**Programmable desktop biped humanoid: product brief**

**Who and why**
- Schools and robotics clubs that teach motion, sensing and vision. They want a walking robot that pupils can program and handle.
- We sell through specialist dealers, who also do the repairs. They must be able to change a joint's drive with hand tools.

**What it does**
- 19 powered joints: it walks, squats, kicks a ball, turns its head and grips with both hands.
- Carries 100 g in each hand.
- Holds one-leg poses for up to 10 s, with both hands loaded.
- Joints turn at 400°/s or more unloaded; the head turns at least 80° each way and carries a camera.

**Size and mass**
- Must stand in a school locker: at most 400 mm high and 140 mm from front to back.
- At most 2.4 kg, so that a pupil can lift it with one hand.

**Power**
- 7.4 V rechargeable supply, 14 W mean draw, 1.15 hours on a charge.

**Must mate with**
- Our 5 V charger, with a 5.5 × 2.1 mm barrel plug.
- A USB Micro-B plug with a 10.6 × 8.5 mm grip.
- Three of our sensor blocks at once. Each has a 54 × 17 mm face with 1 mm corner radii, four contacts at 2.5 mm pitch and two magnets 18 mm apart.

**Environment**
- Dry classrooms, 10 to 35 °C.
- Falls over often, from standing, onto a desk or floor, and must still work.

**Volume and cost**
- 3,000 a year.
- Factory cost aim: 400 dollars, which leaves room for the dealer's margin.

## Design

**What one leg has to hold**

The hardest steady load is standing on one leg. I budget 2.08 kg for the robot, with 0.43 kg in each leg. The standing hip then carries 1.22 kg of torso, head and arms at 27 mm, and the free leg at 54 mm: 9.81 × (1.22 × 0.027 + 0.43 × 0.054) = 0.55 N m. With 100 g in each hand it is 0.60 N m.

The arm needs less. Held out level, 0.21 kg with its centre some 70 mm out gives 0.14 N m. A 100 g load at 143 mm adds another 0.14, so the shoulder holds 0.28 N m. The hip therefore sizes the drive, and a 0.2 N m micro servo is out of the question there.

**Spending 19 joints**

Five joints in each leg, three in each arm, one in each hand and one in the neck make 19. The legs have roll and pitch at the hip, a knee, and pitch and roll at the ankle.

The alternative is a yaw axis in each hip, for clean turning. An upright servo would add about 41 mm, and 387 mm still fits the locker. But it makes 21 joints, or costs both grippers. I keep the grippers, so the robot turns by stepping and letting its feet slip.

**One servo for 17 joints**

If the joints may take half of the 400 dollars, each of the 17 large ones gets under 12. I don't expect to buy a steel-geared bus servo for that, so we build our own: 51,000 a year of one design. That also leaves dealers few spares to stock. Only the base end varies: 14 have a journal with an idler, two are flat, and the neck's has two lugs.

- **Motor and gears.** A 15.6 mm brushed motor gives 6.2 mN m at stall and 20,000 rpm. Four spur stages reduce it 261:1. At 80% efficiency that is 1.29 N m at stall, which I rate at 1.27, and 460°/s unloaded.
- **Tooth load.** The output wheel's pitch radius is 7.35 mm, so stall puts 173 N on a tooth. Over 3.6 mm of face at module 0.35, with a form factor of 0.3, the root sees some 460 MPa. Nylon or brass would fail, so the wheels are hardened 42CrMo4. Metal injection moulding forms wheel and pinion in one piece.
- **Heat.** A lasting 0.5 N m takes about 0.7 A and makes 2 W in the winding. A die-cast A380 middle case carries that away. The two outer covers are glass-filled nylon.
- **Bearings.** They stand 18.4 mm apart. The worst place is the overhung shoulder, with both its drives stalled. The roll drive puts 1.27 / 0.0184 = 69 N on each, and the gears add 148 and 36 N. That makes 217 and 105 N, against static ratings of 295 and 130 N. A full pack's 8.4 V would make it 246 and 119 N, still below those ratings.
- **Stops.** The widest range is 92.5° each side of its middle. The 25-tooth horn can sit half a tooth, 7.2°, off centre. That makes 99.7°, inside the stops at about 103°.

**Metal bones under a plastic skin**

Could the moulded skin also be the skeleton? PC-ABS is about 30 times less stiff than aluminium, so a 1.5 mm cheek would grow to about 4.7 mm. The legs stand 54 mm apart with only 5 mm between their inner cheeks. Thicker cheeks would push them to about 60 mm and raise the unloaded hip torque from 0.55 to 0.61 N m. So the links are 1.5 mm 5052-H32, and the skin carries joint loads only in the soles, the fingers and the head.

In the legs, and at shoulder roll and elbow, an idler opposite the horn gives the fork a second support. Hip and ankle each use two U-brackets crossed back to back, which sets their axes 40 mm apart. Two half-sheared pegs clock each pair.

In the thigh, two servos tail to tail in a straight line would need 60 mm between axes. Leaning them 17° and 38° fits them into 58 mm.

In the torso, two plates 36 mm apart clamp the hip servos directly. The neck servo stands on a tab bent from the front plate, and two lugs tie it to the rear one. The shoulder servos face sideways, so each sits in a small folded cradle between the plates.

**Feet that nearly meet**

Each sole is 72 × 118 mm and set outward. Its flat underside begins about 4 mm from the robot's middle, so a small sway puts the weight over one foot. The soles clear each other by 2.4 mm. The ankle roll servo lies flat in the foot, which keeps its axis 17 mm above the floor.

**A hand that holds 100 g**

A bought micro servo drives the thumb through a crank and link, against three fixed fingers. At its lasting 0.1 N m, the thumb presses a load 22 mm below its pivot with about 4.2 N when nearly shut, and 2.5 N fully open. With rubber at a friction of 0.5 on both faces, 100 g needs 1 N.

**Processes that suit 3,000 robots**

Covers are moulded in PC-ABS, with draft, 1.5 to 3 mm walls and tapered seats for the glued panels. The right arm is the left one turned about the vertical, so both share one forearm mould and one thumb mould. Feet and thighs do need left and right moulds.

Brackets are stamped, since each recurs two to six times in a robot. This asks for one sheet thickness, one bend radius and relief at the corners. The two torso plates are large and occur once each, so they are laser-cut and bent.

Motors, potentiometers, bearings, micro servos, camera, display, speaker, computer module and battery are bought.

**Power and leads**

The run takes 14 × 1.15 = 16.1 Wh. Cells of 2.2 Ah hold 16.3 Wh and won't give 99% of that before cut-off. So the pack has two 18650 cells of 2.6 Ah, which hold 7.4 × 2.6 = 19.2 Wh and may cost a little more. It lies across the back, where it takes only 19 mm of depth.

Three-core leads run from servo to servo, one chain for each limb, with a slack loop at each joint that they cross. Each leg has a 5 A fuse. Five stalled motors would draw 5 × 1.8 = 9 A at 7.4 V, or some 8 A after the drop in pack and leads, so every servo also cuts out after 2 s of stall.

**Building and mending it**

The crossed brackets are screwed together first, because the servos later hide those screws. Head, arms and legs then join the front plate. The chest, rear plate, battery and controller follow. The limbs are plugged in while the controller lies open from above; then the computer goes on top. The back closes last with four screws, and its leads let it stand 70 mm off.

**Check against the brief**

- **19 joints:** met.
- **400°/s:** met at 7.4 V for the grippers, with 500°/s. The body joints' 460°/s leaves out gear drag, which has to be measured, and drops below 400°/s under some 6.4 V. The buyer must say whether the limit holds to the end of a charge.
- **Head 80° each way, with camera:** met, 90°.
- **100 g in each hand:** met when still, on shoulder torque (0.28 N m against a lasting 0.5) and grip (2.5 N against 1), for a load held at its centre; to be tested while walking.
- **One-leg pose, 10 s, loaded:** to be tested. With the arms and the free leg hanging, the hip holds 0.60 N m against a lasting 0.5, though under half of its peak. This is the weakest point of the legs, and longer poses will overheat it. The winding's heat after 10 s has to be worked out first, as do poses with a bent standing knee or a limb held out, which ask for more torque.
- **Walking, squatting, kicking:** to be tested.
- **Height and depth:** met, 346 and 118 mm against 400 and 140.
- **Mass:** met by the budget, 2.08 kg against 2.4; to be weighed.
- **1.15 hours at 14 W:** met with a new pack, as the run takes 16.1 / 19.2 = 84% of the pack's rated energy; the mean draw and a run at 10 °C are to be tested.
- **Charger and USB:** the USB grip fits, as its window is 11.5 × 9 mm. The back has a window for the barrel jack too, but neither socket is in the model yet. Charging is laid out for 3 A at 5 V, which the buyer has to confirm.
- **Three sensor blocks:** met; each bay's floor is 54.7 × 17.7 mm, with contacts at 2.5 mm pitch and magnets 18 mm apart.
- **10 to 35 °C:** to be tested at the warm end, where the motors shed their heat worst. A lasting 0.5 N m would bring the winding to some 105 °C, which the motor's maker must allow.
- **Falls:** to be tested, once the shock on teeth, bearings and covers is worked out. The servos are unsealed and have no brakes, so the robot goes limp when switched off.
- **Dealer repair:** the drives come out with screwdrivers, but some have pressed-on spacers that must be prised off. Five more, at hip roll, shoulder pitch and neck, have screws behind the battery. Levering off a pack that is stuck down could pierce a cell and start a fire. Its foam pad therefore sticks to the rear plate only, and the plate's ledge and shelf and the closed back hold the pack. To be tested.
- **3,000 a year:** the processes suit it.
- **400 dollars:** not costed; parts and moulds must be priced before release. The shared servo, the shared arm moulds and the stamped links serve it.

design.py (build123d, millimetres) builds the pieces and their assembly, and ends with product, the parts list, where each made piece names the folder of its shop programs. Part 1 of 3:

FILE: design.py
"""Desktop biped humanoid with 19 joints: 17 bus servos of the maker's own design and two bought micro servos
stamped aluminium brackets, moulded PC-ABS covers. +x is the robot's left; it faces -y."""

import math
from collections import defaultdict
from functools import cache

from build123d import *


# ---- Axes
LEG_X = 27  # leg centre from the middle
REACH = 20  # a bracket's base from its axis
LINK = 47  # shin and upper arm, axis to axis
THIGH = 58
ANKLE_ROLL_Z = 17
ANKLE_Z = ANKLE_ROLL_Z + 2 * REACH
KNEE_Z = ANKLE_Z + LINK
HIP_Z = KNEE_Z + THIGH
HIP_ROLL_Z = HIP_Z + 2 * REACH
SHOULDER_X, SHOULDER_Z = 71.5, 266
NECK_Z = 286  # face of the neck horn
HIP_LEAN, KNEE_LEAN, ARM_SPREAD = 17, 38, 17  # servo tails from the vertical
FOREARM_SPREAD = {"left": 4, "right": 0}

# ---- Servo: the output turns about z, the tail points to +x
CASE_W, CASE_TAIL, CASE_R, CASE_Z, CASE_WALL = 10, 30, 3, 18, 1.2  # half width, tail, corner, half height, wall
CASE = [(-CASE_W, -CASE_W, CASE_R), (CASE_TAIL, -CASE_W, CASE_R), (CASE_TAIL, CASE_W, CASE_R), (-CASE_W, CASE_W, CASE_R)]
HORN_Z, HORN_D, HORN_T, HORN_HUB, BOLT_R = 23, 20, 2.5, 10, 7.3  # face, disc, thickness, hub, bolt circle radius
MOUNT_X, MOUNT_Y, THIRD_X, SPACER_X = 27, 7, 17, 14.5  # mounting holes; the spacer's own hole and its nose
MOUNTS = [(MOUNT_X, -MOUNT_Y), (MOUNT_X, MOUNT_Y)]
NOSE_SCREWS, TAIL_SCREWS, CASE_SEAT = [(-7, -7), (-7, 7)], [(23.5, -7.4), (23.5, 7.4)], -16.5
STAGES = [(0.25, 13, 59), (0.3, 12, 48), (0.3, 11, 49), (0.35, 13, 42)]  # module, pinion, wheel: 261 to 1
SHIFT, BACKLASH = 0.35, 0.05  # profile shift, plus on pinions and minus on wheels
PIN_X = STAGES[3][0] * (STAGES[3][1] + STAGES[3][2]) / 2
MOTOR_X = PIN_X + STAGES[0][0] * (STAGES[0][1] + STAGES[0][2]) / 2
GEAR_Z = [(3.9, 5.1, 8.9), (6.9, 8.5, 11.3), (9, 11.2, 15.2)]  # foot, wheel's top, pinion's top
OUTPUT_Z, GEAR_PLAY, GEAR_FLOAT = (11.5, 15.1), 0.05, 0.2  # the output wheel; a gear's play on its pin and along it
PINS, PIN_PLAY, PIN_PRESS = [(PIN_X, 2, 2.3, 16), (MOTOR_X, 1.5, 5.4, 8)], 0.02, 0.01  # x, diameter, foot and length; play in the cover, press in the middle case
RING_PRESS = 0.03  # it only centres the top bearing, which takes outward thrust against the cover's lip; the low one takes inward thrust on its flange
CAST_DRAFT, CAST_FILLET, TONGUE_T, TONGUE_PLAY = (1.1, 1.5), 0.5, 1.1, 0.02  # the middle case: draft outside and inside, the fillet under its deck, and the tongues that locate the gear cover
DECK_Z, SPLIT_Z, HOOD_Z, HOOD_R = 3.5, -14.6, (5.4, 6.8), 4.2
MOTOR_D, MOTOR_L, MOTOR_NOSE, MOTOR_TABS, MOTOR_SCREWS = 15.6, 16, 6, [(-0.5, -4), (-0.5, 4)], [(0, -6), (0, 6)]
TOP_BEARING, TOP_BEARING_Z, LOW_BEARING, LOW_BEARING_Z = (6, 12, 3), 15.4, (3, 7, 3), -3  # MR126 and F683, 295 and 130 N static; an overhung arm's drives put 217 and 105 N on them at most
FLANGE, SEAT_PRESS, SHOULDER_D, SHOULDER_AT = (8.1, 0.8), 0.01, 3.8, LOW_BEARING_Z + LOW_BEARING[2]  # the low bearing's flange and its press in the middle case, and the output's shoulder on its inner ring
HUB_D, HUB_Z, LIP_D = 14.4, 19.2, 8.8
END_FLOAT = 0.15  # between the top bearing and the cover's lip, so that the case screws never clamp the bearings
LIP = HUB_Z - TOP_BEARING_Z - TOP_BEARING[2] - END_FLOAT
STOP_ANGLE, STOP_R, STOP_T, STOP_Z = 103, (6, 7.5), 1.6, (4.7, 5.8)  # the output's lug meets a block of the middle case so far each way from the middle of its travel; radii, thickness and heights where it bears
STOP_ROOT = 0.7  # radius where the lug joins the wheel
GEAR_ASIDE, GEAR_ROOM = 0.7, 15.4  # the first gear comes down so far beside its place, to pass the hood, in a circle that the stop blocks leave free
SPLINE_D, SPLINE_ROOT, SPLINE_TEETH, SPLINE_TOP = 5.9, 5.4, 25, 20.9  # 25-tooth servo spline
POT_D, POT_Z, POT_FLAT, POT_LEGS = 11, (-8, -4), 1, [(-4.2, -2.2), (-4.2, 0), (-4.2, 2.2)]  # it takes a standard D shaft, 3 across and 2.5 over the flat
POT_EAR, POT_EAR_T, WIPER_PRESS = (3.5, -6.4), 1, 0.02  # the ear that clocks and holds it; the wiper's grip on each side of the shaft
POT_PILOT = (1.4, 4)  # diameter and depth of the blind hole for the ear's screw
AXLE_D, AXLE_Z, IDLER_FLOAT = 4.6, -20.6, (0.3, 0.2)  # the idler's journal; it floats in, so that a fork slides on, and out, as the fork's screws draw it
LEAD_IN, FORK_PLAY = 0.5, 0.1  # on the edges of case, horn and idler; a fork on the case is so much wider than the case
FORK_Z = CASE_Z + FORK_PLAY / 2
SOCKET_X, SOCKET_Y, SOCKET, LEAD_NOTCH = (4.4, 9.4), 9.5, (12, 8.3, 2), (4.4, 2.2)  # Molex Pico-Lock 2.0, 6.5 A: the bus comes in above the board and goes on below it; mouth; width, depth, height
PEGS, STUDS, PEG_D, PEG_L, PEG_PRESS = [(18, -7), (18, 7)], [(22, -6), (22, 6)], 2.5, 1.4, 0.05  # a spacer's pegs in the case and its studs in a thigh plate
LUGS, LUG_W, LUG_H, LUG_Z = (-5.6, 5.6), 5, 4.4, -16.8  # on the neck servo's nose
SERVO_BOARD_T, POT_HOLE, TAB_HOLE = 0.8, 0.9, 1.1
BOARD_TAB = (SOCKET_X[0] - 7, SOCKET_X[1] + 7)  # it carries the sockets out to the case's face
SERVO_BOARD = [(-8.3, -4.4, 0.5), (-4.5, -4.4, 1), (-4.5, -8.3, 0.5), (20.8, -8.3, 0.5), (20.8, 8.3, 0.5), (BOARD_TAB[1], 8.3, 0.6), (BOARD_TAB[1], 9.8, 0.5), (BOARD_TAB[0], 9.8, 0.5), (BOARD_TAB[0], 8.3, 0.6),
               (-4.5, 8.3, 0.5), (-4.5, 4.4, 1), (-8.3, 4.4, 0.5)]

# ---- Screws and moulding
CLEAR, PILOT, BOSS_D, WELL_D = 2.3, 1.6, 4.2, 4.6  # for 2 mm screws: clearance, pilot in plastic, boss, head well
WAFER_D, WAFER_T = 3.8, 0.7  # head of a wafer-head screw
CHAMFER = 0.3  # lead-in of a seat
WALL, THIN, DRAFT, SEAM, GLUE = 2, 1.5, 0.6, 0.05, 0.14  # large and small shells, degrees, play at a catch, glue line

# ---- Sheet metal, 5052-H32
SHEET, BEND_R = 1.5, 1.5
BEND = SHEET + BEND_R
NUT_HOLE, NUT_KNURL, NUT_SHANK, NUT_D, NUT_H = 3.6, 3.69, 0.9, 4.1, 1.6  # miniature self-clinching nut M2, whose knurled shank cuts into the sheet
DOWEL_AT, DOWEL_D, DOWEL_H, DOWEL_PLAY = 5.5, 2.5, 0.8, 0.05  # two half-sheared pegs clock a roll bracket on its mate
ROLL_CLIP, PITCH_CLIP, CLIP_HOLE, CLIP_LEAD = 16.5, 13, 3, 2.2  # a cable clip in a bracket's base: places, hole, and the lead's height over the sheet
CHEEK = HORN_Z + SHEET  # outer face of a cheek from the servo's middle
CHEEK_HOLE = 9.2
LIP_Y, LIP_X, LIP_H = 11.5, 19.5, 5.8
FOOT_MOUNT_Z, FOOT_SCREWS, FOOT_WELL = 3.5, [(x, y) for x in (-6, 24.5) for y in (-10.5, 10.5)], (6.2, 1.8)
FOOT_PILOT, FOOT_PILOT_D = (4, 0), 12  # the sole's ring, which locates the mount and bears the servo's nose
FRAME_U, FRAME_SCREWS = 14, [(-10, -34), (10, -34), (-5, -67.5)]  # the forearm frame's back and its screws (y, z)
CRADLE_Z, CRADLE_SCREW = HIP_ROLL_Z + CASE_TAIL + 0.3, 10
SHELF_Z, SHELF_POSTS = 255, [(x, y) for x in (-40, 40) for y in (25, 35)]
CLINCH_D, CLINCH_L = 4.2, 5  # self-clinching standoff M2.5

# ---- Torso. Rows: depth from the seam, half width, bottom, top, radius of the lower corners
CHEST_ROWS = [(0, 50.4, 192, 287, 19), (20, 50, 192.4, 286.6, 19), (29, 49.3, 193.3, 286.4, 19), (35, 48.3, 196, 286.3, 19), (42, 45.8, 204.5, 286.1, 18), (46, 43.8, 213, 286, 17), (50, 41, 222, 285.9, 15), (54, 37.5, 232, 285.8, 13)]
BACK_ROWS = [(0, 50.4, 192, 287, 19), (20, 50.1, 193, 286.7, 19), (30, 49.9, 195.5, 286.5, 19), (38, 49.7, 202, 286.3, 20), (46, 49.5, 215, 286.1, 21), (52, 49.4, 230, 286, 21), (58, 49.3, 250, 285.9, 20)]
BACK_Y, TORSO_EDGE = 56, 3.5
BREAST = [(-56, 200), (-46.3, 251), (-32.5, 293)]  # the sloping face, an arc in y and z
BAYS, BAY_W, BAY_H, SLOT_W, SLOT_H = [(260, -40), (238, -42), (216, -40)], 55, 18, 25, 5.5  # height and floor of each
COLLAR_Z, COLLAR_FOOT, COLLAR_TOP, COLLAR_END = 284, (21, 272), (26, 287), 24
IR_W, IR_Z, IR_Y, IR_WINDOW, IR_PITCH = 33, (268.5, 283.3), -42.5, (7.5, 9.5), 20.4
IR_EYE_Z, IR_BEVEL, IR_T = 276.2, 1, 1.6
NECK_HOLE, NECK_D, ARM_HOLE, ARM_HOLE_Z = 33, 24, 38, 264
HIP_NOTCH, BELLY_STRIP = [(-27.5, 170), (-27, 196), (-25.4, 210.5), (-19.5, 225, 7), (5, 225.6), (5, 170)], 13
CHEST_SCREWS = [(s * x, z) for s in (-1, 1) for x, z in ((42, 218), (40, 279.5))]
BACK_SCREWS, BACK_WELL = [(s * 40, z) for s in (-1, 1) for z in (229, 247)], 5.6
BAY_BOARD_Y, BAY_SCREWS = -35.6, [(x, z) for x in (-32.5, 32.5) for z in (219, 258)]
BOARD_T, CONTROLLER_Z = 1.6, SHELF_Z - SHEET + CLINCH_L
CONTROLLER = [(-45, 15, 2), (45, 15, 2), (45, 53, 2), (-45, 53, 2)]
COMPUTER_Y, COMPUTER_HOLES, COMPUTER_LIFT = 33, (58, 23), 12  # hole pattern of a Raspberry Pi Zero
JACK_X, USB_X, SWITCH_X, PORT_X = 39.5, -19, -39, 28.5  # charging, data, power switch, input/output
MOUTH_Y, KNOB_Y = BACK_Y - 0.2, BACK_Y - 0.5  # jack and port end flush with the skin; the switch knob lies under it, safe in a fall
LEG_PLUG, ARM_PLUG = (7.2, 28), (23.6, 31.8)  # mouths of the servo buses' sockets: the legs' look forward, the arms' outward
PLUGS = {"bay": (38.5, 18.6), "lamp": (-38.5, 18.6), "computer": (19.5, 19), "neck": (-19.5, 19), "display": (-28.5, 50.3), "speaker": (-28.5, 50.3), "battery": (19, 47.5), "cells": (8, 50.3)}
CAMERA_PLUG = (9, 26)  # on the computer
BAY_PLUG, LAMP_PLUG, BUS_D = (24, 249), (0, -13), 1.3  # the bus is a flat cable of three cores
BATTERY, BATTERY_Y, BATTERY_Z, LEDGE_W = (68, 19, 37), 31.5, 234.5, 12  # two 18650 cells on a ledge of the rear plate
SPEAKER_D, SPEAKER_T, SPEAKER_X, SPEAKER_Y, SPEAKER_Z = 28, 5, -6, 46.5, 239  # its seat stands beside the pack's two plugs
DISPLAY, CARRIER_T, DISPLAY_WINDOW, DISPLAY_Z, DISPLAY_EARS = (24.7, 16.6, 3), 0.8, (23, 11), 273.3, 17  # a 0.96 inch panel on its carrier

# ---- Head, in a frame that lies in its crease. Rows: height, front, back, half width
HEAD_Z, HEAD_TILT, HEAD_FLOOR, HEAD_WALL = 315, 12, 289.5, 2
CROWN_ROWS = [(0, -35.7, 36.5, 26.6), (7, -34, 35.2, 26), (16, -28, 31, 23.4), (23, -19, 24.8, 19.4), (27.5, -9.5, 18, 13.6), (29.7, -1.5, 11.5, 6.5), (30.2, 3, 7, 2)]
JAW_ROWS = [(0, -35.7, 36.5, 26.6), (7, -34.6, 32.8, 25.2), (15, -30.5, 27.5, 22), (22, -24, 20.3, 17.8), (27, -17, 13, 13.5), (31, -9, 5, 8)]
CHIN_TOP, CHIN_FOOT, CHIN_T = (-33.3, 301.6), (-11.5, HEAD_FLOOR), 1.3  # the flat under the chin, in y and z
CHIN_PEG = (0, -25)
VISOR_RISE = 57
VISOR, VISOR_AT, VISOR_APEX = [(-16.4, -23.8, 14.5), (16.4, -23.8, 14.5), (19, 32.6, 5), (-19, 32.6, 5)], 25, -20  # its seat is a cone
NAPE = [(2, 10, 18, 23), (32, 17, 16.5, 62)]  # the seat of the panel behind the crest: height, half width, front and back
LENS_Y, LENS_Z, LENS_D, LENS_T, EYE, EYE_AT = -19, 11.8, 8.4, 1.4, (8.5, 10.8), (-26.4, 16.8)
CAMERA_AT, CAMERA_TILT = (LENS_Y + 3.2, LENS_Z), 20  # the front of the camera's barrel; it looks so far above the crease, out through the funnel
EYE_BLEND, JAW_VENTS, JAW_VENT_D = 0.6, [(-19, 19), (19, 19)], 2.4
MOUTH = [(-11, -1), (11, -1), (9.4, 2.8, 2), (-9.4, 2.8, 2)]
HEAD_SCREWS, HEAD_PEGS = [(-7, 24), (7, 24)], [(-20.5, -4), (20.5, -4)]
LAMP_Z, LAMP_T, LAMP_POSTS = -1.5, 1, [(-10.5, -11), (10.5, -11)]

# ---- Caps: x runs along the cheek from its axis, z = 0 is the cheek's outer face
CAP_W, CAP_TOP, CAP_SKIRT, CAP_CROWN, CAP_EDGE, BARB = 11.6, 6.5, -2.7, 45, 2, 0.35
JOINT_CAP = [(-CAP_W, -CAP_W, CAP_W), (REACH, -CAP_W, 2.2), (REACH, CAP_W, 2.2), (-CAP_W, CAP_W, CAP_W)]
SHIN_CAP = [(-CAP_W, -CAP_W, CAP_W), (27, -CAP_W, 8), (34.7, -5, 5), (34.7, 5, 5), (27, CAP_W, 8), (-CAP_W, CAP_W, CAP_W)]
ARM_CAP = [(-CAP_W, -CAP_W, CAP_W), (16, -CAP_W, 6), (22.5, -16, 3), (29.5, -14.5, 4), (33.5, -9.5, 3), (25.5, CAP_W, 4), (-CAP_W, CAP_W, CAP_W)]
SHIN_SKIRT, ARM_SKIRT = 23, 17  # where the skirts end
JOINT_BARBS, PLATE_BARBS = (10.5, 16), (7, 14)
ARM_BRIDGE = [(18, -20), (40, -20), (40, -10.3), (18, -10.3)]

# ---- Thigh covers: x from the leg's centre. Outlines in y and z, but the notch and the strip in x and z
THIGH_OUT, THIGH_FACET, THIGH_ROUND = 30, (5.5, 7), (3.5, 6.5)
THIGH_FRONT = [(153, -20), (135, -26.3), (117.5, -30)]  # height, front face; the last is the crease
THIGH_HEM, THIGH_TUCK, THIGH_TUCK_Z = (95, -14.2), (7.5, 8), 110.5  # below this height the inner and the outer side curve in
THIGH_SEAM = [(-12.3, 111.3), (-15.6, 120), (-15.2, 131.5), (-10, 136.5), (-5.5, 147.2)]
THIGH_TOP, THIGH_FOOT = (-21, 150.4), (-13.5, 97.8)
THIGH_REAR = [(-7, 116.3), (1.8, 121.2), (1.8, 130), (5, 144.5)]
THIGH_BRIDGE = (121.5, 129)
THIGH_NOTCH = [(-16, 155), (-14.8, 129.3, 11), (19, 129.3, 11), (23, 155)]
THIGH_STRIP = [(-10.6, 114.3, 0.8), (11.6, 114.3, 0.8), (13.4, 116.9, 0.6), (-12.4, 116.9, 0.6)]
SIDE_DRAFT = math.tan(math.radians(0.52))
THIGH_SCREW = (26.3, 143.4, -8)  # x, z and the joint's y

# ---- Foot: x from the leg's centre. Rows: height, inner side, outer side, toe, heel, corner
SOLE_ROWS = [(0, -24, 43.5, -59, 51, 12), (6, -25.3, 45.5, -61.2, 54.3, 13.5), (13, -25.8, 46.3, -62, 56, 14)]
FOOT_ROWS = [(13.3, -25.8, 46.3, -62, 56, 14), (19, -24.9, 44.6, -60, 54.4, 14), (34, -17.5, 31, -50, 46, 10)]
SOLE_WALL, FOOT_WALL = 3, 2.4
FOOT_TOP = [(-70, 14), (-44, 26.5, 60), (-25, 33), (25, 32), (64, 21)]  # instep and heel, in y and z
FOOT_CROWN = [(-30, 5), (-16.5, 0), (30, 0), (50, 6)]  # across the instep: x and drop
WELL_Y, DECK_FOOT, FOOT_OPENING = 27, 19, (-16, 33)
TOE, TOE_Y = [(-22, -1), (38.5, -1), (33.5, 7.8, 9), (-17.5, 7.8, 9)], -52
SOLE_SCREWS = [(-10, -44), (28, -44), (-10, 40), (28, 40)]

# ---- Forearm, from the elbow: x outward, z up. Rows: z, crest, half width
FOREARM_ROWS = [(3, 14.6, 23.4), (-3.5, 18, 23.7), (-16, 21.6, 25), (-31, 25.1, 25.5), (-58, 30.3, 25.5), (-70, 32.4, 25), (-76.5, 31.6, 24.3), (-81, 28.6, 23.6), (-86, 22.5, 23), (-94, 12, 22.6)]
FOREARM_BASE, FOREARM_FULL, FOREARM_WALL = -14, 3.6, 2.2
FOREARM_EDGE = [(11, 2.2), (11.4, -8.6, 4), (1.9, -15.2, 10), (-9.2, -21, 3), (-5, -69.5, 6), (13, -70.3, 5)]
FINGER_IN = [(13.3, -89), (16, -96, 5), (4.6, -111)]
FINGER_OUT = [(7.6, -114.2, 2), (20, -98, 7), (17.6, -87), (17.6, -80)]
FINGER_W, FINGER_PITCH, FINGER_WEB, PAD = 9.5, 15, -103, 0.8
WRIST_STRIP = [(-81.3, -7.5, 0.8), (-77.6, -10, 0.8), (-77.6, 10, 0.8), (-81.3, 7.5, 0.8)]  # z, y
THUMB_Z, THUMB_W, THUMB_HUB, PIVOT_D = -74, 17.7, 7, 2
THUMB = [(-2.6, -2), (-1.5, -5.5, 2), (5, -12, 3), (5, -28, 1.5), (8, -30.5, 1.5), (10.6, -27, 1), (9.2, -24, 3), (9.2, -10.3, 4), (2.8, -3.5), (2.6, -2), (0, -1.5)]  # from the pivot
THUMB_PAD = [(-16, -12.5, 1), (-16, -19.5, 1), (-3.8, -19.5, 1), (-3.8, -23, 1), (3.8, -23, 1), (3.8, -19.5, 1), (16, -19.5, 1), (16, -12.5, 1)]  # y, z
THUMB_FACE = THUMB[7][0]
GRIP_AT, CRANK, CRANK_ANGLE, LEVER, LEVER_ANGLE = (4, -48), 12.5, 192, 10, 45  # servo axis, crank and the thumb's lever
GRIP_SHUT, GRIP_RANGE, THUMB_RANGE = -1.5, (-3.5, 43), (-4, 64)  # shut, the thumb's tip meets the finger pad; the rest takes up the link's play and squeezes the pad
MICRO, MICRO_AXIS, MICRO_EARS, MICRO_HOLES, MICRO_DOWN, MICRO_UP = (22.8, 12.2), 6.1, 32.3, 27.8, 14.8, 6.8
STANDOFF, CRANK_Y, LINK_T = 15, (-9.3, -12.3), 2


# ---------------------------------------------------------------- Shapes that the pieces are built from

X, Y, Z = Vector(1, 0, 0), Vector(0, 1, 0), Vector(0, 0, 1)
FRONT = Plane.XZ  # x and z as seen from the front; its normal is -y
SIDE = Plane.YZ  # y and z; its normal is +x
TAN = math.tan(math.radians(DRAFT))


def polar(r, angle, x=0.0, y=0.0):
    return x + r * math.cos(math.radians(angle)), y + r * math.sin(math.radians(angle))


def bolts(start=0, x=0.0, y=0.0):
    """The four holes of a horn."""
    return [polar(BOLT_R, start + 90 * k, x, y) for k in range(4)]


def oblong(x0, x1, y0, y1, r=0):
    return [(x0, y0, r), (x1, y0, r), (x1, y1, r), (x0, y1, r)]


def centred(x, y, w, h, r=0):
    return oblong(x - w / 2, x + w / 2, y - h / 2, y + h / 2, r)


def outline(points, inset=0.0):
    """A closed wire through corners (x, y) or (x, y, radius), moved inward by inset."""
    spots = [Vector(p[0], p[1]) for p in points]
    sense = math.copysign(1, sum(a.cross(b).Z for a, b in zip(spots, spots[1:] + spots[:1])))
    corners = []
    for k, p in enumerate(points):
        a, b = (spots[k] - spots[k - 1]).normalized(), (spots[(k + 1) % len(spots)] - spots[k]).normalized()
        turn = math.atan2(a.cross(b).Z, a.dot(b))
        left = Z.cross(a + b).normalized()
        at = spots[k] + left * (sense * inset / math.cos(turn / 2))
        r = max(p[2] - inset * sense * math.copysign(1, turn), 0.2) if len(p) > 2 and p[2] else 0
        run, sag = r * abs(math.tan(turn / 2)), math.copysign(r / math.cos(turn / 2) - r, turn)
        corners.append((at - a * run, at + left * sag, at + b * run))
    edges = []
    for (start, middle, end), following in zip(corners, corners[1:] + corners[:1]):
        if (end - start).length > 1e-6:
            edges.append(Edge.make_three_point_arc(start, middle, end))
        if (following[0] - end).length > 1e-6:
            edges.append(Edge.make_line(end, following[0]))
    return Wire(edges)


def prism(points, start, end, plane=Plane.XY, inset=0.0, draft=0.0):
    """The outline swept along the plane's normal; with draft it narrows toward its end."""
    foot = plane.offset(start) * outline(points, inset)
    if not draft:
        return Solid.extrude(Face(foot), plane.z_dir * (end - start))
    return Solid.make_loft([foot, plane.offset(end) * outline(points, inset + abs(end - start) * math.tan(math.radians(draft)))], ruled=True)


def slab(x0, x1, y0, y1, z0, z1):
    return Solid.make_box(abs(x1 - x0), abs(y1 - y0), abs(z1 - z0), Plane((min(x0, x1), min(y0, y1), min(z0, z1))))


def rod(at, d, start, end, plane=Plane.XY, draft=0.0):
    """A pin of diameter d at its start, along the plane's normal; with draft it narrows toward its end."""
    foot, length = Plane(plane.from_local_coords((*at, start)), z_dir=plane.z_dir * math.copysign(1, end - start)), abs(end - start)
    return Solid.make_cone(d / 2, d / 2 - length * math.tan(math.radians(draft)), length, foot) if draft else Solid.make_cylinder(d / 2, length, foot)


def smooth(rows, count):
    """Evenly spaced rows on curves that pass through the given ones and never overshoot them."""
    steps = [max(abs(v - u) for u, v in zip(a, b)) for a, b in zip(rows, rows[1:])]
    rates = [[(v - u) / h for u, v in zip(a, b)] for a, b, h in zip(rows, rows[1:], steps)]
    slopes = [rates[0], *([2 * p * q / (p + q) if p * q > 0 else 0 for p, q in zip(a, b)] for a, b in zip(rates, rates[1:])), rates[-1]]
    out = []
    for i in range(count):
        s, k = i * sum(steps) / (count - 1), 0
        while k < len(steps) - 1 and s > steps[k]:
            s, k = s - steps[k], k + 1
        t, h = s / steps[k], steps[k]
        out.append([(1 + 2 * t) * (1 - t) ** 2 * a + t * (1 - t) ** 2 * h * p + t * t * (3 - 2 * t) * b + t * t * (t - 1) * h * q for a, b, p, q in zip(rows[k], rows[k + 1], slopes[k], slopes[k + 1])])
    return out


def steep(rows, k, column):
    """How much wider than its thickness a wall is in the plane of row k."""
    a, b = rows[max(k - 1, 0)], rows[min(k + 1, len(rows) - 1)]
    return math.hypot(1, (b[column] - a[column]) / (b[0] - a[0]))


def full(angle, power):
    """A point of a unit superellipse."""
    c, s = polar(1, angle)
    r = (abs(c) ** power + abs(s) ** power) ** (-1 / power)
    return r * c, r * s


def one(shape):
    """The single solid that a boolean leaves."""
    return max(shape.solids(), key=lambda s: s.volume)


def cut(*shapes):
    add(list(shapes), mode=Mode.SUBTRACT)


def keep(shape):
    add(shape, mode=Mode.INTERSECT)


def turned(points):
    """Revolves a half section (radius, z) about z, in the running builder."""
    revolve(Face(FRONT * outline(points)), Axis.Z)


def mirrored(piece, about=Plane.YZ):
    with BuildPart() as part:
        add(piece.mirror(about))
    return part.part


def inlay(form, wall, window):
    """What fills a window in a shell, flush with it."""
    with BuildPart() as part:
        add(window)
        keep(form(0))
        cut(form(wall))
    return part.part


# ---------------------------------------------------------------- Torso shells
# Each ..._form(t) is the body that lies t under the skin: a shell is form(0) less form(wall).

def torso_loft(rows, way, t):
    rows = smooth(rows, 14)
    wires = []
    for k, (depth, half, low, high, r) in enumerate(rows):
        half, low = half - t * steep(rows, k, 1), low + t * steep(rows, k, 2)
        wires.append(FRONT.offset(-way * depth) * outline([(-half, low, r - t), (half, low, r - t), (half, high - t, TORSO_EDGE - t), (-half, high - t, TORSO_EDGE - t)]))
    return Solid.make_loft(wires)


def collar_walls():
    (foot, low), (top, high) = COLLAR_FOOT, COLLAR_TOP
    flare = top + (top - foot)
    return [(-foot, low, 2), (foot, low, 2), (flare, 2 * high - low), (-flare, 2 * high - low)]


@cache
def chest_form(t):
    with BuildPart() as form:
        add(torso_loft(CHEST_ROWS, -1, t))
        with BuildSketch(SIDE):
            with BuildLine():
                slope = ThreePointArc(*[(y + 1.04 * t, z) for y, z in BREAST])
                Polyline(slope @ 1, (-70, BREAST[2][1]), (-70, BREAST[0][1]), slope @ 0)
            make_face()
        extrude(amount=60, both=True, mode=Mode.SUBTRACT)
        if not t:
            crease = max(form.faces().filter_by(GeomType.CYLINDER), key=lambda f: f.area)
            fillet(crease.edges(), 2)
        ramp = [(-50, 262), (-44.5, 262), (-31, COLLAR_Z - 0.5, 2), (4, COLLAR_Z + 0.1), (4, 296), (-50, 296)]
        cut(one(prism(ramp, -40, 40, SIDE, -t) & prism(collar_walls(), -5, 55, FRONT, -t, -DRAFT)))
        pod = prism(oblong(-IR_W / 2, IR_W / 2, *IR_Z, 1.5), 29, -IR_Y - IR_T * t / WALL, FRONT, t, 1)
        add(pod if t else pod.chamfer(IR_BEVEL, None, pod.faces().sort_by(Axis.Y)[0].edges()))
        cut(*[prism(centred(0, z, BAY_W, BAY_H, 1.5), -floor - t, 56, FRONT, 0.15 - 0.65 * t, -1) for z, floor in BAYS])
    return one(form.part)


def collar_dip(t=0.0):
    """The end of the collar recess, in the back's top."""
    return prism(oblong(-COLLAR_TOP[0] + 1, COLLAR_TOP[0] - 1, -10, COLLAR_END, 5), COLLAR_Z - t, COLLAR_Z + 6, inset=-t, draft=-18)


@cache
def back_form(t):
    with BuildPart() as form:
        add(torso_loft(BACK_ROWS, 1, t))
        split(bisect_by=FRONT.offset(t - BACK_Y))
        if t:  # the ceiling runs straight under the collar recess, so that the core draws
            cut(prism(oblong(-COLLAR_TOP[0] - 1, COLLAR_TOP[0] + 1, COLLAR_Z - 0.7 * t, 296), 1, -BACK_Y - 1, FRONT, draft=-DRAFT))
        else:
            fillet(form.faces().sort_by(Axis.Y)[-1].edges(), 2)
    return one(form.part)


def torso_openings(way):
    """Hip notches, arm holes and neck hole of the half that lies toward way."""
    notch = [(-way * p[0], *p[1:]) for p in HIP_NOTCH]
    hips = [one(prism(notch, -80, 80, SIDE) & prism(oblong(s * BELLY_STRIP, s * 90, 160, 240), way * 6, -way * 30, FRONT, draft=1)) for s in (-1, 1)]
    arms = [rod((0, ARM_HOLE_Z), ARM_HOLE, s * 46, s * 80, SIDE) for s in (-1, 1)]
    return [*hips, *arms, rod((0, 0), NECK_HOLE, 279, 320)]


def ir_window(x, inset=0.0):
    """The tapered seat of one infrared window."""
    return prism(centred(x, IR_EYE_Z, *IR_WINDOW, 0.5), -IR_Y, -IR_Y - IR_T, FRONT, inset, 2)


def make_ir_window():
    """A filter before the emitter or the receiver, which sit on the bay board."""
    with BuildPart() as window:
        add(ir_window(0, GLUE))
    return window.part


def make_chest():
    plate = CASE_Z + SHEET
    with BuildPart() as chest:
        add(chest_form(0))
        cut(chest_form(WALL))
        cut(*torso_openings(-1))
        for spots, face in ((CHEST_SCREWS, plate), (BAY_SCREWS, -BAY_BOARD_Y)):  # bosses
            add([one(rod(at, BOSS_D, face, 55, FRONT, -DRAFT) & chest_form(WALL / 2)) for at in spots])
        cut(*[rod(at, PILOT + 0.1, plate, plate + 12, FRONT, DRAFT) for at in CHEST_SCREWS])
        cut(*[rod(at, PILOT + 0.1, -BAY_BOARD_Y, 5.5 - BAY_BOARD_Y, FRONT, DRAFT) for at in BAY_SCREWS])
        with BuildSketch(FRONT.offset(37)):
            with Locations(*[(0, z) for z, _ in BAYS]):
                RectangleRounded(SLOT_W, SLOT_H, 2)
        extrude(amount=10, mode=Mode.SUBTRACT)
        cut(*[ir_window(s * IR_PITCH / 2) for s in (-1, 1)])
        add(prism(centred(0, sum(IR_Z) / 2, 1.1, IR_Z[1] - IR_Z[0] - WALL), -BAY_BOARD_Y, -IR_Y - IR_T / 2, FRONT, draft=-DRAFT))  # it shades the receiver from the emitter
    return chest.part


def back_ports():
    """Windows for the body of a 5.5 x 2.1 jack, the 10.6 x 8.5 grip of a USB Micro-B plug, a fingertip at the switch, a JST PH socket and the display."""
    top = CONTROLLER_Z + BOARD_T
    return [centred(JACK_X, top + 5.5, 9.6, 11.6, 0.5), centred(USB_X, top + 1.4, 11.5, 9, 1), centred(SWITCH_X, top + 2.2, 12, 8, 2), centred(PORT_X, top + 2.8, 10.6, 6.4, 0.5), centred(0, DISPLAY_Z, *DISPLAY_WINDOW, 1)]


def back_vents():
    return [centred(SPEAKER_X + x, SPEAKER_Z, 1.8, h, 0.9) for x, h in ((-8, 13), (-4, 19), (0, 21), (4, 19), (8, 13))]


def battery_ribs():
    """Behind the pack, and at its ends with a lead-in."""
    length, cell, _ = BATTERY
    behind = [prism(centred(s * 28.5, BATTERY_Z, 1.2, 26), -BATTERY_Y - cell / 2, -60, FRONT, draft=-DRAFT) for s in (-1, 1)]
    end, level = length / 2 + 0.4, BATTERY_Z + 3.5
    fins = [prism(oblong(s * end, s * 52, level - 0.5, level + 0.5), -BATTERY_Y, -60, FRONT, draft=-DRAFT) for s in (-1, 1)]
    ramps = [prism([(s * (end - 1), BATTERY_Y - 1), (s * (end + 3.5), BATTERY_Y - 1), (s * (end - 1), BATTERY_Y + 8)], level - 2, level + 2) for s in (-1, 1)]
    return behind + [one(fin - ramp) for fin, ramp in zip(fins, ramps)]


def make_back():
    posts, inside, speaker = CASE_Z + CLINCH_L, back_form(WALL / 2), (SPEAKER_X, SPEAKER_Z)
    with BuildPart() as back:
        add(back_form(0))
        cut(back_form(WALL))
        add([one(rod(at, BACK_WELL + 2.6, -posts, -60, FRONT, -DRAFT) & inside) for at in BACK_SCREWS])
        seat = rod(speaker, SPEAKER_D + 2.6, 2.5 - SPEAKER_Y, -60, FRONT, -DRAFT)
        add(one(seat.cut(rod(speaker, SPEAKER_D - 2.4, -SPEAKER_Y, -61, FRONT, 1), rod(speaker, SPEAKER_D + 0.2, -SPEAKER_Y, -40, FRONT, -1)) & inside))
        add([one(rib & inside) for rib in battery_ribs()])
        add([rod((s * DISPLAY_EARS, DISPLAY_Z), BOSS_D, WALL + DISPLAY[2] - BACK_Y, 1 - BACK_Y, FRONT, -DRAFT) for s in (-1, 1)])
        cut(*[rod((s * DISPLAY_EARS, DISPLAY_Z), 1.3, -45, 1.2 - BACK_Y, FRONT) for s in (-1, 1)])
        cut(*[rod(at, BACK_WELL, -posts - THIN, -60, FRONT, -DRAFT) for at in BACK_SCREWS], *[rod(at, 2.8, 0, -30, FRONT) for at in BACK_SCREWS])
        cut(*torso_openings(1), collar_dip())
        cut(*[prism(port, WALL + 0.5 - BACK_Y, -60, FRONT) for port in back_ports()])
        cut(*[prism(vent, -SPEAKER_Y, -60, FRONT, draft=-DRAFT) for vent in back_vents()])
    return back.part


# ---------------------------------------------------------------- Head

HEAD = Location((0, 0, HEAD_Z), (HEAD_TILT, 0, 0))
UPRIGHT = Plane(HEAD.inverse())  # the floor's own x, y and z in the head's frame
CAMERA = Location((0, *CAMERA_AT), (90 - CAMERA_TILT, 0, 0))  # it looks along z
VISOR_PLANE = Plane.XY.rotated((90 - VISOR_RISE, 0, 0))


def egg(rows, way, t):
    (_, front, back, half), (height, *apex, _) = rows[0], rows[-1]
    middle, wires = sum(apex) / 2, []
    for h, y0, y1, a in smooth(rows, 12):
        y0, y1 = middle + (y0 - middle) * (1 - t / (middle - front)), middle + (y1 - middle) * (1 - t / (back - middle))
        ring = [full(angle, 2.7 if angle < 180 else 2.2) for angle in (*range(90, 360, 15), *range(0, 90, 15))]
        points = [(c * a * (1 - t / half), (y0 + y1) / 2 + s * (y1 - y0) / 2, way * h * (1 - t / height)) for c, s in ring]
        wires.append(Wire([Edge.make_spline(points, periodic=True, parameters=list(range(len(points) + 1)))]))
    return Solid.make_loft(wires)


@cache
def crown_form(t):
    return egg(CROWN_ROWS, 1, t)


def above_chin(chin, floor):
    """What lies so far above the chin's flat and the head's floor."""
    (y0, z0), (y1, z1) = CHIN_TOP, CHIN_FOOT
    slope = (z0 - z1) / (y1 - y0)
    y1 += (chin * math.hypot(1, slope) - floor) / slope
    return prism([(y1 - 45, z1 + floor + 45 * slope), (y1, z1 + floor), (60, z1 + floor), (60, 340), (y1 - 45, 340)], -40, 40, Plane(HEAD.inverse() * SIDE.location))


@cache
def jaw_form(t):
    return one(egg(JAW_ROWS, -1, t) & above_chin(t, t))


def visor_window(inset=0.0):
    grown = lambda height: (height - VISOR_APEX) / (VISOR_AT - VISOR_APEX)
    return Solid.make_loft([VISOR_PLANE.offset(h) * outline([[v * grown(h) for v in p] for p in VISOR], inset) for h in (6, 45)], ruled=True)


def nape_window(inset=0.0):
    return Solid.make_loft([Plane.XY.offset(z) * outline(oblong(-half, half, front, back, 2), inset) for z, half, front, back in NAPE], ruled=True)


def eye(t):
    """The funnel before the lens."""
    throat = Plane((0, LENS_Y + 0.75 * t, LENS_Z), x_dir=X, z_dir=-Y) * Wire.make_ellipse(LENS_D / 2 + 1.3 * t, LENS_D / 2 + 1.4 * t)
    mouth = Plane((0, *EYE_AT), x_dir=X, z_dir=(0, -1, 1)).offset(1) * Wire.make_ellipse(EYE[0] + 1.2 * t, EYE[1] + 1.2 * t)
    return Solid.make_loft([throat, mouth], ruled=True)


def mouth_window(inset=0.0):
    return prism(MOUTH, 26, 45, FRONT, inset + 0.3, -2)


def make_crown():
    inside = crown_form(HEAD_WALL / 2)
    with BuildPart() as crown:
        add(crown_form(0))
        cut(crown_form(HEAD_WALL))
        add([one(rod(at, BOSS_D - 0.6, 0, 32, draft=-DRAFT) & inside) for at in HEAD_PEGS])
        cut(*[rod(at, 1.8, 0, 3) for at in HEAD_PEGS])
        cut(visor_window(), nape_window(), mouth_window())
    return crown.part


def make_jaw():
    inside = jaw_form(HEAD_WALL / 2)
    with BuildPart() as jaw:
        add(jaw_form(0))
        cut(jaw_form(HEAD_WALL))
        add([one(rod(at, BOSS_D, 0, -32, draft=-DRAFT) & inside) for at in HEAD_SCREWS])
        add([one(rod(at, BOSS_D - 0.6, 0, -32, draft=-DRAFT) & inside) for at in HEAD_PEGS])
        add([rod(at, 1.7, 0, 2.5, draft=2) for at in HEAD_PEGS])
        add([one(rod(at, BOSS_D - 0.2, LAMP_Z, -32, draft=-DRAFT) & inside) for at in LAMP_POSTS])
        cut(*[rod(at, PILOT + 0.1, 0, -16, draft=DRAFT) for at in LAMP_POSTS])
        cut(*[rod(at, PILOT + 0.1, 0, -10, draft=DRAFT) for at in HEAD_SCREWS])
        floor = [UPRIGHT.from_local_coords((*at, HEAD_FLOOR + HEAD_WALL / 2)) for at in (*bolts(45), (0, NECK_D / 2 + 1.8))]
        cut(*[rod((p.X, p.Y), CLEAR + 0.3, p.Z - 3, p.Z + 3) for p in floor[:4]])
        cut(prism(centred(0, floor[4].Y, 11, 5, 2), floor[4].Z + 8, floor[4].Z - 4, draft=-2))  # cable way
        cut(rod(CHIN_PEG, 5, -8, -30), *[rod(at, JAW_VENT_D, -4, -20, draft=-DRAFT) for at in JAW_VENTS])
    return jaw.part


def make_visor():
    with BuildPart() as visor:
        add(inlay(crown_form, HEAD_WALL, visor_window(GLUE)))
        add(one(eye(1.6) & crown_form(HEAD_WALL / 2)))
        cut(eye(0), Solid.extrude(min(eye(0).faces(), key=lambda f: f.area), VISOR_PLANE.z_dir * -3))
        fillet(visor.faces().sort_by(SortBy.AREA)[-1].inner_wires()[0].edges(), EYE_BLEND)
    return visor.part


def make_nape():
    """The panel behind the crest; it draws the crown down on the jaw."""
    with BuildPart() as nape:
        add(inlay(crown_form, HEAD_WALL, nape_window(GLUE)))
        add([one(rod(at, WELL_D + 2.4, 0, 32, draft=-DRAFT) & crown_form(HEAD_WALL / 2)) for at in HEAD_SCREWS])  # screw wells
        cut(*[rod(at, WELL_D, HEAD_WALL, 32, draft=-DRAFT) for at in HEAD_SCREWS], *[rod(at, CLEAR, -1, 3) for at in HEAD_SCREWS])
    return nape.part


def make_mouth_lens():
    with BuildPart() as lens:
        add(inlay(crown_form, HEAD_WALL, mouth_window(GLUE)))
    return lens.part


def make_chin():
    rim = max((egg(JAW_ROWS, -1, 0) & above_chin(-CHIN_T / 2.5, 0)).faces().filter_by(GeomType.PLANE), key=lambda f: -f.normal_at().Y)
    with BuildPart() as chin:
        extrude(rim, amount=2 * CHIN_T, dir=Z, both=True)
        keep(egg(JAW_ROWS, -1, -0.1) & above_chin(-CHIN_T, 0))
        cut(above_chin(-GLUE, -1))
        add(one((rod(CHIN_PEG, 4.8, -26, -8, draft=DRAFT) & above_chin(-CHIN_T / 2, 0)) - above_chin(1.2, 0)))  # spigot
    return chin.part


def make_neck():
    """Origin on the horn's face."""
    top = HEAD_FLOOR - NECK_Z
    with BuildPart() as neck:
        turned([(0, top), (NECK_D / 2 - 0.1, top), (NECK_D / 2, -HORN_T), (HORN_D / 2 + 0.2, -HORN_T), (HORN_D / 2 + 0.1, 0), (HORN_HUB / 2, 0), (HORN_HUB / 2 - 0.1, top - THIN), (0, top - THIN)])
        with Locations(*[(*at, top) for at in bolts(45)]):
            Hole(CLEAR / 2)
    return neck.part


# ---------------------------------------------------------------- Caps that snap on cheeks and plates

def cap_form(points, t, low=CAP_SKIRT):
    with BuildPart() as form:
        add(prism(points, low, CAP_TOP + 1, inset=t + (low - CAP_SKIRT) * TAN, draft=DRAFT))
        keep(rod((0, CAP_TOP - CAP_CROWN), 2 * (CAP_CROWN - t), -20, 50, SIDE))
        if t < CAP_EDGE - 0.4:
            fillet(form.faces().sort_by(Axis.Z)[-1].edges(), CAP_EDGE - t)
    return one(form.part)


def cap_features(points, barbs, rest):
    """Pilot in the cheek's centre hole, a rib and two ledges that rest on the cheek, and two barbs behind it."""
    inside, edge = cap_form(points, THIN / 2), CASE_W - BARB
    add(one(rod((0, 0), CHEEK_HOLE + 0.7, 0, CAP_TOP, draft=-DRAFT) & inside))
    add(rod((0, 0), CHEEK_HOLE - 0.2, 0, -1.2, draft=5))
    cut(rod((0, 0), CHEEK_HOLE - 2.2, -2, CAP_TOP - THIN - 0.2, draft=DRAFT))
    add(one(prism(centred(rest, 0, 1, 16), 0, CAP_TOP, draft=-DRAFT) & inside))
    for s in (-1, 1):
        add(prism([(s * edge, -SHEET - SEAM), (s * (CAP_W - 0.7), -SHEET - SEAM), (s * (CAP_W - 0.7), CAP_SKIRT), (s * (CASE_W + 0.2), CAP_SKIRT), (s * edge, -SHEET - 0.4)], *barbs, SIDE))
        add(one(prism(oblong(*barbs, s * edge, s * CAP_W), 0, CAP_TOP, draft=-DRAFT) & inside))


def cap_notch(start, grow=0.0):
    """Where the skirt is left off, from start on."""
    return prism([(start - 0.3, CAP_SKIRT - 2), (start, 0), (60, 0), (60, CAP_SKIRT - 2)], -30, 30, FRONT, -grow)


def make_joint_cap():
    with BuildPart() as cap:
        add(cap_form(JOINT_CAP, 0))
        cut(cap_form(JOINT_CAP, THIN), cap_notch(REACH - BEND))
        cap_features(JOINT_CAP, JOINT_BARBS, 13)
    return cap.part

def make_shin_cap():
    with BuildPart() as cap:
        add(cap_form(SHIN_CAP, 0))
        cut(cap_form(SHIN_CAP, THIN), cap_notch(SHIN_SKIRT))
        cap_features(SHIN_CAP, PLATE_BARBS, 15)
    return cap.part


def arm_bridge(inset=0.0):
    return prism(ARM_BRIDGE, 1, -CHEEK + SEAM + inset, inset=inset, draft=DRAFT)


@cache
def make_arm_cover():
    """A cheek of the upper arm with half of the bridge that runs round the servo."""
    with BuildPart() as cover:
        add(cap_form(ARM_CAP, 0, -CHEEK))
        cut(cap_form(ARM_CAP, THIN, -CHEEK))
        cut(one(slab(-30, 60, -30, 30, -30, CAP_SKIRT).fuse(cap_notch(ARM_SKIRT)).cut(arm_bridge())))
        cap_features(ARM_CAP, PLATE_BARBS, 15)
    return cover.part


def make_arm_cover_mirrored():
    return mirrored(make_arm_cover(), Plane.XZ)


# ---------------------------------------------------------------- Thigh covers

def thigh_holes(spots=MOUNTS):
    """These spots of both servos in y and z: hip front, hip rear, knee front, knee rear."""
    hip = [polar(y, -HIP_LEAN, *polar(x, 270 - HIP_LEAN, 0, HIP_Z)) for x, y in spots]
    return hip + [polar(y, KNEE_LEAN, *polar(x, 90 + KNEE_LEAN, 0, KNEE_Z)) for x, y in spots]


@cache
def thigh_form(t):
    def plan(z, front, corner, tuck=(0, 0)):
        (wide, deep), left, right = THIGH_FACET, tuck[0] + t - CHEEK, THIGH_OUT - t - tuck[1]
        inner, outer = lambda y: left - (y + 25) * SIDE_DRAFT, lambda y: right + (y + 10) * SIDE_DRAFT
        return Plane.XY.offset(z) * outline([(inner(front), front, corner - t), (right - wide + t / 2, front, 5 - t), (outer(front + deep), front + deep, 5 - t), (outer(20), 20), (inner(20), 20)])

    def below(z):
        down, tucked = (crease_z - z) / (crease_z - hem_z), max(THIGH_TUCK_Z - z, 0) / (THIGH_TUCK_Z - hem_z)
        return plan(z, crease_y + down * (hem_y - crease_y) + (1.05 + 0.25 * down) * t, THIGH_ROUND[0] + down * (THIGH_ROUND[1] - THIGH_ROUND[0]), [(v + 0.4 * t) * tucked ** 2 for v in THIGH_TUCK])

    (crease_z, crease_y), (hem_z, hem_y) = THIGH_FRONT[-1], THIGH_HEM
    upper = Solid.make_loft([plan(z, y + 1.05 * t, THIGH_ROUND[0]) for z, y in THIGH_FRONT])
    lower = [Solid.make_loft([below(z) for z in heights]) for heights in ((crease_z, THIGH_TUCK_Z), (THIGH_TUCK_Z, (THIGH_TUCK_Z + hem_z) / 2, hem_z))]
    return one(upper.fuse(*lower))


def thigh_front_trim():
    (top_y, top_z), (seam_y, seam_z), (foot_y, foot_z) = THIGH_TOP, THIGH_SEAM[-1], THIGH_FOOT
    ahead = [(top_y + 3 * (top_y - seam_y), top_z + 3 * (top_z - seam_z)), (top_y + 3 * (top_y - seam_y), foot_z - 2)]
    return prism([(foot_y, foot_z), (foot_y + 0.2, KNEE_Z + 3), *THIGH_SEAM, *ahead], -70, 70, SIDE)


def thigh_strip_window(inset=0.0):
    return prism(THIGH_STRIP, 22, 35, FRONT, inset + 0.2, -2)


@cache
def make_left_thigh_front():
    x, z, joint = THIGH_SCREW
    with BuildPart() as cover:
        add(thigh_form(0))
        cut(thigh_form(THIN))
        keep(thigh_front_trim())
        cut(prism(THIGH_NOTCH, 10, 40, FRONT, draft=-1), thigh_strip_window())
        boss = [(x - BOSS_D / 2, z - BOSS_D / 2, 2), (THIGH_OUT, z - BOSS_D / 2), (THIGH_OUT, z + BOSS_D / 2), (x - BOSS_D / 2, z + BOSS_D / 2, 2)]
        add(one(prism(boss, -joint, 30, FRONT, draft=-DRAFT) & thigh_form(THIN / 2)))
        cut(rod((x, z), PILOT + 0.1, -joint, 7 - joint, FRONT, DRAFT))
        cut(*[rod(at, CLEAR, -30, -HORN_Z + 1, SIDE) for at in thigh_holes()[::2]])
    return cover.part


def thigh_back_walls(t):
    """Outside (t = 0) or inside of both side walls."""
    inner, outer = lambda y: -CHEEK + t + (y - 6) * SIDE_DRAFT, lambda y: THIGH_OUT - t - (y + 10) * SIDE_DRAFT
    return prism([(inner(-30), -30), (outer(-30), -30), (outer(12), 12), (inner(12), 12)], 100, 160)


def head_channel(grow=0.0):
    """Room for the head of the screw that joins the two covers."""
    x, z, joint = THIGH_SCREW
    return prism(centred(x, z, BOSS_D + 0.3, BOSS_D + 0.3), grow - joint - 2, -12, FRONT, -grow, -DRAFT)


@cache
def make_left_thigh_back():
    x, z, joint = THIGH_SCREW
    rear = THIGH_REAR[1][0]
    with BuildPart() as cover:
        add(prism([*THIGH_REAR, *THIGH_SEAM[::-1]], -40, 40, SIDE, 0.1))
        keep(thigh_back_walls(0))
        bridge = slab(-40, 40, rear - 0.1 - THIN, 12, *THIGH_BRIDGE)
        cut(one(thigh_back_walls(THIN).cut(bridge)))
        add(prism([(x - BOSS_D / 2, z - BOSS_D / 2, 2), (THIGH_OUT - THIN + 0.05, z - BOSS_D / 2), (THIGH_OUT - THIN + 0.05, z + BOSS_D / 2), (x - BOSS_D / 2, z + BOSS_D / 2, 2)], -joint, -joint - 2, FRONT))  # lug
        cut(prism(centred(x + 1, z, BOSS_D + 2, BOSS_D + 0.3), -joint, 20, FRONT, draft=-1), head_channel())
        cut(rod((x, z), CLEAR, 20, -joint - 3, FRONT), rod(thigh_holes()[3], CLEAR, -30, -HORN_Z + 1, SIDE))
    return cover.part


@cache
def make_left_thigh_strip():
    with BuildPart() as strip:
        add(inlay(thigh_form, THIN, thigh_strip_window(GLUE)))
    return strip.part


# ---------------------------------------------------------------- Feet

def foot_loft(rows, t):
    wires = []
    for k, (z, x0, x1, y0, y1, r) in enumerate(rows):
        moved = [v + way * t * steep(rows, k, column) for column, (v, way) in enumerate(((x0, 1), (x1, -1), (y0, 1), (y1, -1)), 1)]
        wires.append(Plane.XY.offset(z) * outline(oblong(*moved, r - t)))
    return Solid.make_loft(wires)


@cache
def sole_form(t):
    with BuildPart() as form:
        add(foot_loft(SOLE_ROWS, t))
        if t:
            split(bisect_by=Plane.XY.offset(t))
        else:
            fillet(form.faces().sort_by(Axis.Z)[0].edges(), 1)
    return one(form.part)


@cache
def foot_form(t):
    with BuildPart() as form:
        add(foot_loft(FOOT_ROWS, t))
        keep(Solid.make_loft([SIDE.offset(x) * outline([*[(y, z - drop, *r) for y, z, *r in FOOT_TOP], (64, 0), (-70, 0)], t) for x, drop in FOOT_CROWN], ruled=True))
        cut(prism(oblong(-60, 60, -WELL_Y, WELL_Y), DECK_FOOT - t, 40, inset=-0.8 * t, draft=-1))
    return one(form.part)


def toe_window(inset=0.0):
    return prism(TOE, inset - TOE_Y, 70, FRONT, inset)


@cache
def make_left_sole():
    top = FOOT_ROWS[0][0]
    with BuildPart() as sole:
        add(sole_form(0))
        cut(sole_form(SOLE_WALL))
        add([rod(at, WELL_D + 2.6, top, 1, draft=-DRAFT) for at in SOLE_SCREWS])
        add([rod(at, FOOT_WELL[0] + 3.4, FOOT_MOUNT_Z, 1) for at in FOOT_SCREWS])
        add([one(prism(centred(10, y, 90, 1.6), 9, 0, draft=-DRAFT) & sole_form(SOLE_WALL / 2)) for y in (-32, 30)])  # ribs
        add(one(rod(FOOT_PILOT, FOOT_PILOT_D - 0.25, ANKLE_ROLL_Z - CASE_W, 1, draft=-DRAFT) - rod(FOOT_PILOT, FOOT_PILOT_D - 3.4, ANKLE_ROLL_Z - CASE_W, 1, draft=DRAFT)))
        cut(*[rod(at, WELL_D, top - WALL, -1, draft=-DRAFT) for at in SOLE_SCREWS], *[rod(at, FOOT_WELL[0], -1, FOOT_WELL[1]) for at in FOOT_SCREWS])
        cut(*[rod(at, CLEAR, -1, 20) for at in SOLE_SCREWS + FOOT_SCREWS])
        cut(toe_window())
    return sole.part


@cache
def make_left_foot_shell():
    rim = FOOT_ROWS[0][0]
    with BuildPart() as shell:
        add(foot_form(0))
        cut(foot_form(FOOT_WALL))
        add([one(rod(at, BOSS_D, rim, 36, draft=-DRAFT) & foot_form(FOOT_WALL / 2)) for at in SOLE_SCREWS])
        cut(*[rod(at, PILOT + 0.1, rim, rim + 9, draft=DRAFT) for at in SOLE_SCREWS])
        cut(prism(oblong(*FOOT_OPENING, 0.4 - WELL_Y, WELL_Y - 0.4, 1), rim, DECK_FOOT + 1))
    return shell.part


@cache
def make_left_toe_bumper():
    with BuildPart() as toe:
        add(inlay(sole_form, SOLE_WALL, toe_window(SEAM)))
    return toe.part


def make_right_thigh_front():
    return mirrored(make_left_thigh_front())


def make_right_thigh_back():
    return mirrored(make_left_thigh_back())


def make_right_thigh_strip():
    return mirrored(make_left_thigh_strip())


def make_right_sole():
    return mirrored(make_left_sole())


def make_right_foot_shell():
    return mirrored(make_left_foot_shell())


def make_right_toe_bumper():
    return mirrored(make_left_toe_bumper())


# ---------------------------------------------------------------- Forearm cover and hand

@cache
def forearm_form(t):
    rows, wires = smooth(FOREARM_ROWS, 26), []
    for k, (z, crest, half) in enumerate(rows):
        height, half = crest - t * steep(rows, k, 1) - FOREARM_BASE, half - t
        arch = [full(angle, FOREARM_FULL) for angle in range(-90, 91, 10)]
        points = [(FOREARM_BASE + height * c, s * (half - 0.8 * c), z) for c, s in arch]
        wires.append(Wire([Edge.make_spline(points, parameters=list(range(len(points)))), Edge.make_line(points[-1], points[0])]))
    return Solid.make_loft(wires)


def forearm_trim():
    (_, top), (tip_x, tip_z) = FOREARM_EDGE[0], FINGER_IN[-1]
    return prism([*FOREARM_EDGE, *FINGER_IN, (tip_x + 1.5, tip_z - 4), (70, tip_z - 8), (70, top + 2)], -70, 70, FRONT)


def finger_comb(inset=0.0, web=FINGER_WEB):
    """The fingers' outline in y and z."""
    half, teeth = FINGER_W / 2, []
    for y in (-FINGER_PITCH, 0, FINGER_PITCH):
        teeth += [(y - half, web, 1), (y - half, -120), (y + half, -120), (y + half, web, 1)]
    return prism([(-FINGER_PITCH - half, -82), *teeth[1:-1], (FINGER_PITCH + half, -82)], 0, 25, SIDE, inset - 0.2, 1)


def finger_band(start, end):
    """A layer along the fingers' inner face, from start to end outward of it."""
    inner, outer = ([(p[0] + shift, *p[1:]) for p in [(FINGER_IN[0][0], -84), *FINGER_IN]] for shift in (start, end))
    return prism(inner + outer[::-1], -30, 30, FRONT)


def wrist_window(inset=0.0):
    return prism([(y, z, r) for z, y, r in WRIST_STRIP], 20, 38, SIDE, inset + 0.3, -2)


def make_forearm_cover():
    with BuildPart() as cover:
        add(forearm_form(0))
        section = prism([(FINGER_IN[0][0] - 1, -80), (FINGER_IN[0][0] - 1, -97), (FINGER_IN[-1][0] - 1.5, FINGER_IN[-1][1] + 0.5), *FINGER_OUT], -30, 30, FRONT)
        add((section & finger_comb(web=-86)).solids())
        add(one(finger_band(-1, 2) & prism(oblong(-FINGER_PITCH, FINGER_PITCH, FINGER_WEB, -88), 0, 25, SIDE)))
        cut(forearm_form(FOREARM_WALL))
        keep(forearm_trim())
        bosses = [*FRAME_SCREWS, (-FRAME_SCREWS[-1][0], FRAME_SCREWS[-1][1])]
        add([one(rod(at, BOSS_D, FRAME_U, 40, SIDE, -DRAFT) & forearm_form(FOREARM_WALL / 2)) for at in bosses])
        cut(*[rod(at, PILOT + 0.1, FRAME_U, FRAME_U + (9 if at[1] > -50 else 15), SIDE, DRAFT) for at in bosses])
        cut(wrist_window())
    return cover.part


def make_wrist_strip():
    with BuildPart() as strip:
        add(inlay(forearm_form, FOREARM_WALL, wrist_window(GLUE)))
    return strip.part


def make_finger_pad():
    with BuildPart() as pad:
        add(finger_band(-1.2 * PAD, 0))
        keep(finger_comb(1.2))
        keep(slab(0, 30, -30, 30, FINGER_IN[-1][1] + 0.8, FINGER_IN[0][1] - 1))
    return pad.part


def thumb_tips():
    """The thumb's outline in y and z: a long tip between two short ones."""
    return [(-THUMB_W, 12), (-THUMB_W, -27, 2), (-10, -27, 2), (-10, -21, 1.5), (-5, -21, 1.5), (-5, -33), (5, -33), (5, -21, 1.5), (10, -21, 1.5), (10, -27, 2), (THUMB_W, -27, 2), (THUMB_W, 12)]


def both_ways(points):
    """An outline in y and z, drafted to both sides from x = 0."""
    return one(prism(points, 0, 14, SIDE, draft=DRAFT).fuse(prism(points, 0, -5, SIDE, draft=DRAFT)))


def thumb_holes():
    return [((0, 0), PIVOT_D + 0.06), (polar(LEVER, LEVER_ANGLE), PILOT)]


def make_thumb():
    """Origin on its pivot."""
    hub, lever = rod((0, 0), THUMB_HUB, -30, 30, FRONT), polar(LEVER, LEVER_ANGLE)
    with BuildPart() as thumb:
        with BuildSketch(FRONT):  # lever
            SlotCenterPoint((lever[0] / 2 - 0.6, lever[1] / 2 - 0.6), lever, 5)
            Circle(THUMB_HUB / 2)
        extrude(amount=20)
        keep(both_ways(oblong(CRANK_Y[0] + 1, CRANK_Y[1], -20, 20)))
        add([one(hub & both_ways(oblong(s * (THUMB_W - 2.8), s * 25, -6, 6))) for s in (-1, 1)])
        add(prism(THUMB, -30, 30, FRONT))
        keep(both_ways(thumb_tips()))
        cut(*[rod(at, d, -30, 30, FRONT) for at, d in thumb_holes()])
    return thumb.part


def make_thumb_pad():
    with BuildPart() as pad:
        add(prism(THUMB_PAD, THUMB_FACE, THUMB_FACE + PAD, SIDE))
    return pad.part


# ---------------------------------------------------------------- The servo

def teeth(module, count, shift):
    """An involute gear's outline, 20 degrees, with a tooth on +x."""
    pitch, alpha = module * count / 2, math.radians(20)
    base, tip, root = pitch * math.cos(alpha), pitch + module * (1 + shift), pitch - module * (1.25 - shift)
    involute = lambda r: math.tan(a := math.acos(min(base / r, 1))) - a
    half = lambda r: math.degrees((module * (math.pi / 2 + 2 * shift * math.tan(alpha)) - BACKLASH / 2) / (2 * pitch) + involute(pitch) - involute(r))
    radii, edges = (root, (max(base, root) + tip) / 2 - 0.1 * module, tip), []
    for k in range(count):
        rise, fall = ([polar(r, 360 * k / count + s * half(r)) for r in radii] for s in (-1, 1))
        edges += [Edge.make_three_point_arc(*rise), Edge.make_line(rise[2], fall[2]), Edge.make_three_point_arc(*fall[::-1]), Edge.make_line(fall[0], polar(root, 360 * (k + 1) / count - half(root)))]
    return Face(Wire(edges))


def gear(stage, wheel, start, end):
    module, *counts = STAGES[stage]
    return Solid.extrude(teeth(module, counts[wheel], -SHIFT if wheel else SHIFT).moved(Pos(0, 0, start)), Z * (end - start))


def spline(play=0.0):
    step = 360 / SPLINE_TEETH
    return [polar(d / 2 + play, step * (k + part)) for k in range(SPLINE_TEETH) for d, part in ((SPLINE_ROOT, -0.5), (SPLINE_D, -0.12), (SPLINE_D, 0.12))]


def compound_gear(k, hub=0.0):
    foot, shoulder, top = GEAR_Z[k]
    with BuildPart() as part:
        add(gear(k, True, foot, shoulder))
        add(gear(k + 1, False, shoulder, top))
        if hub:
            add(rod((0, 0), 4.8, shoulder, shoulder + hub, draft=2))
        Hole((PINS[k % 2][1] + GEAR_PLAY) / 2)
    return part.part
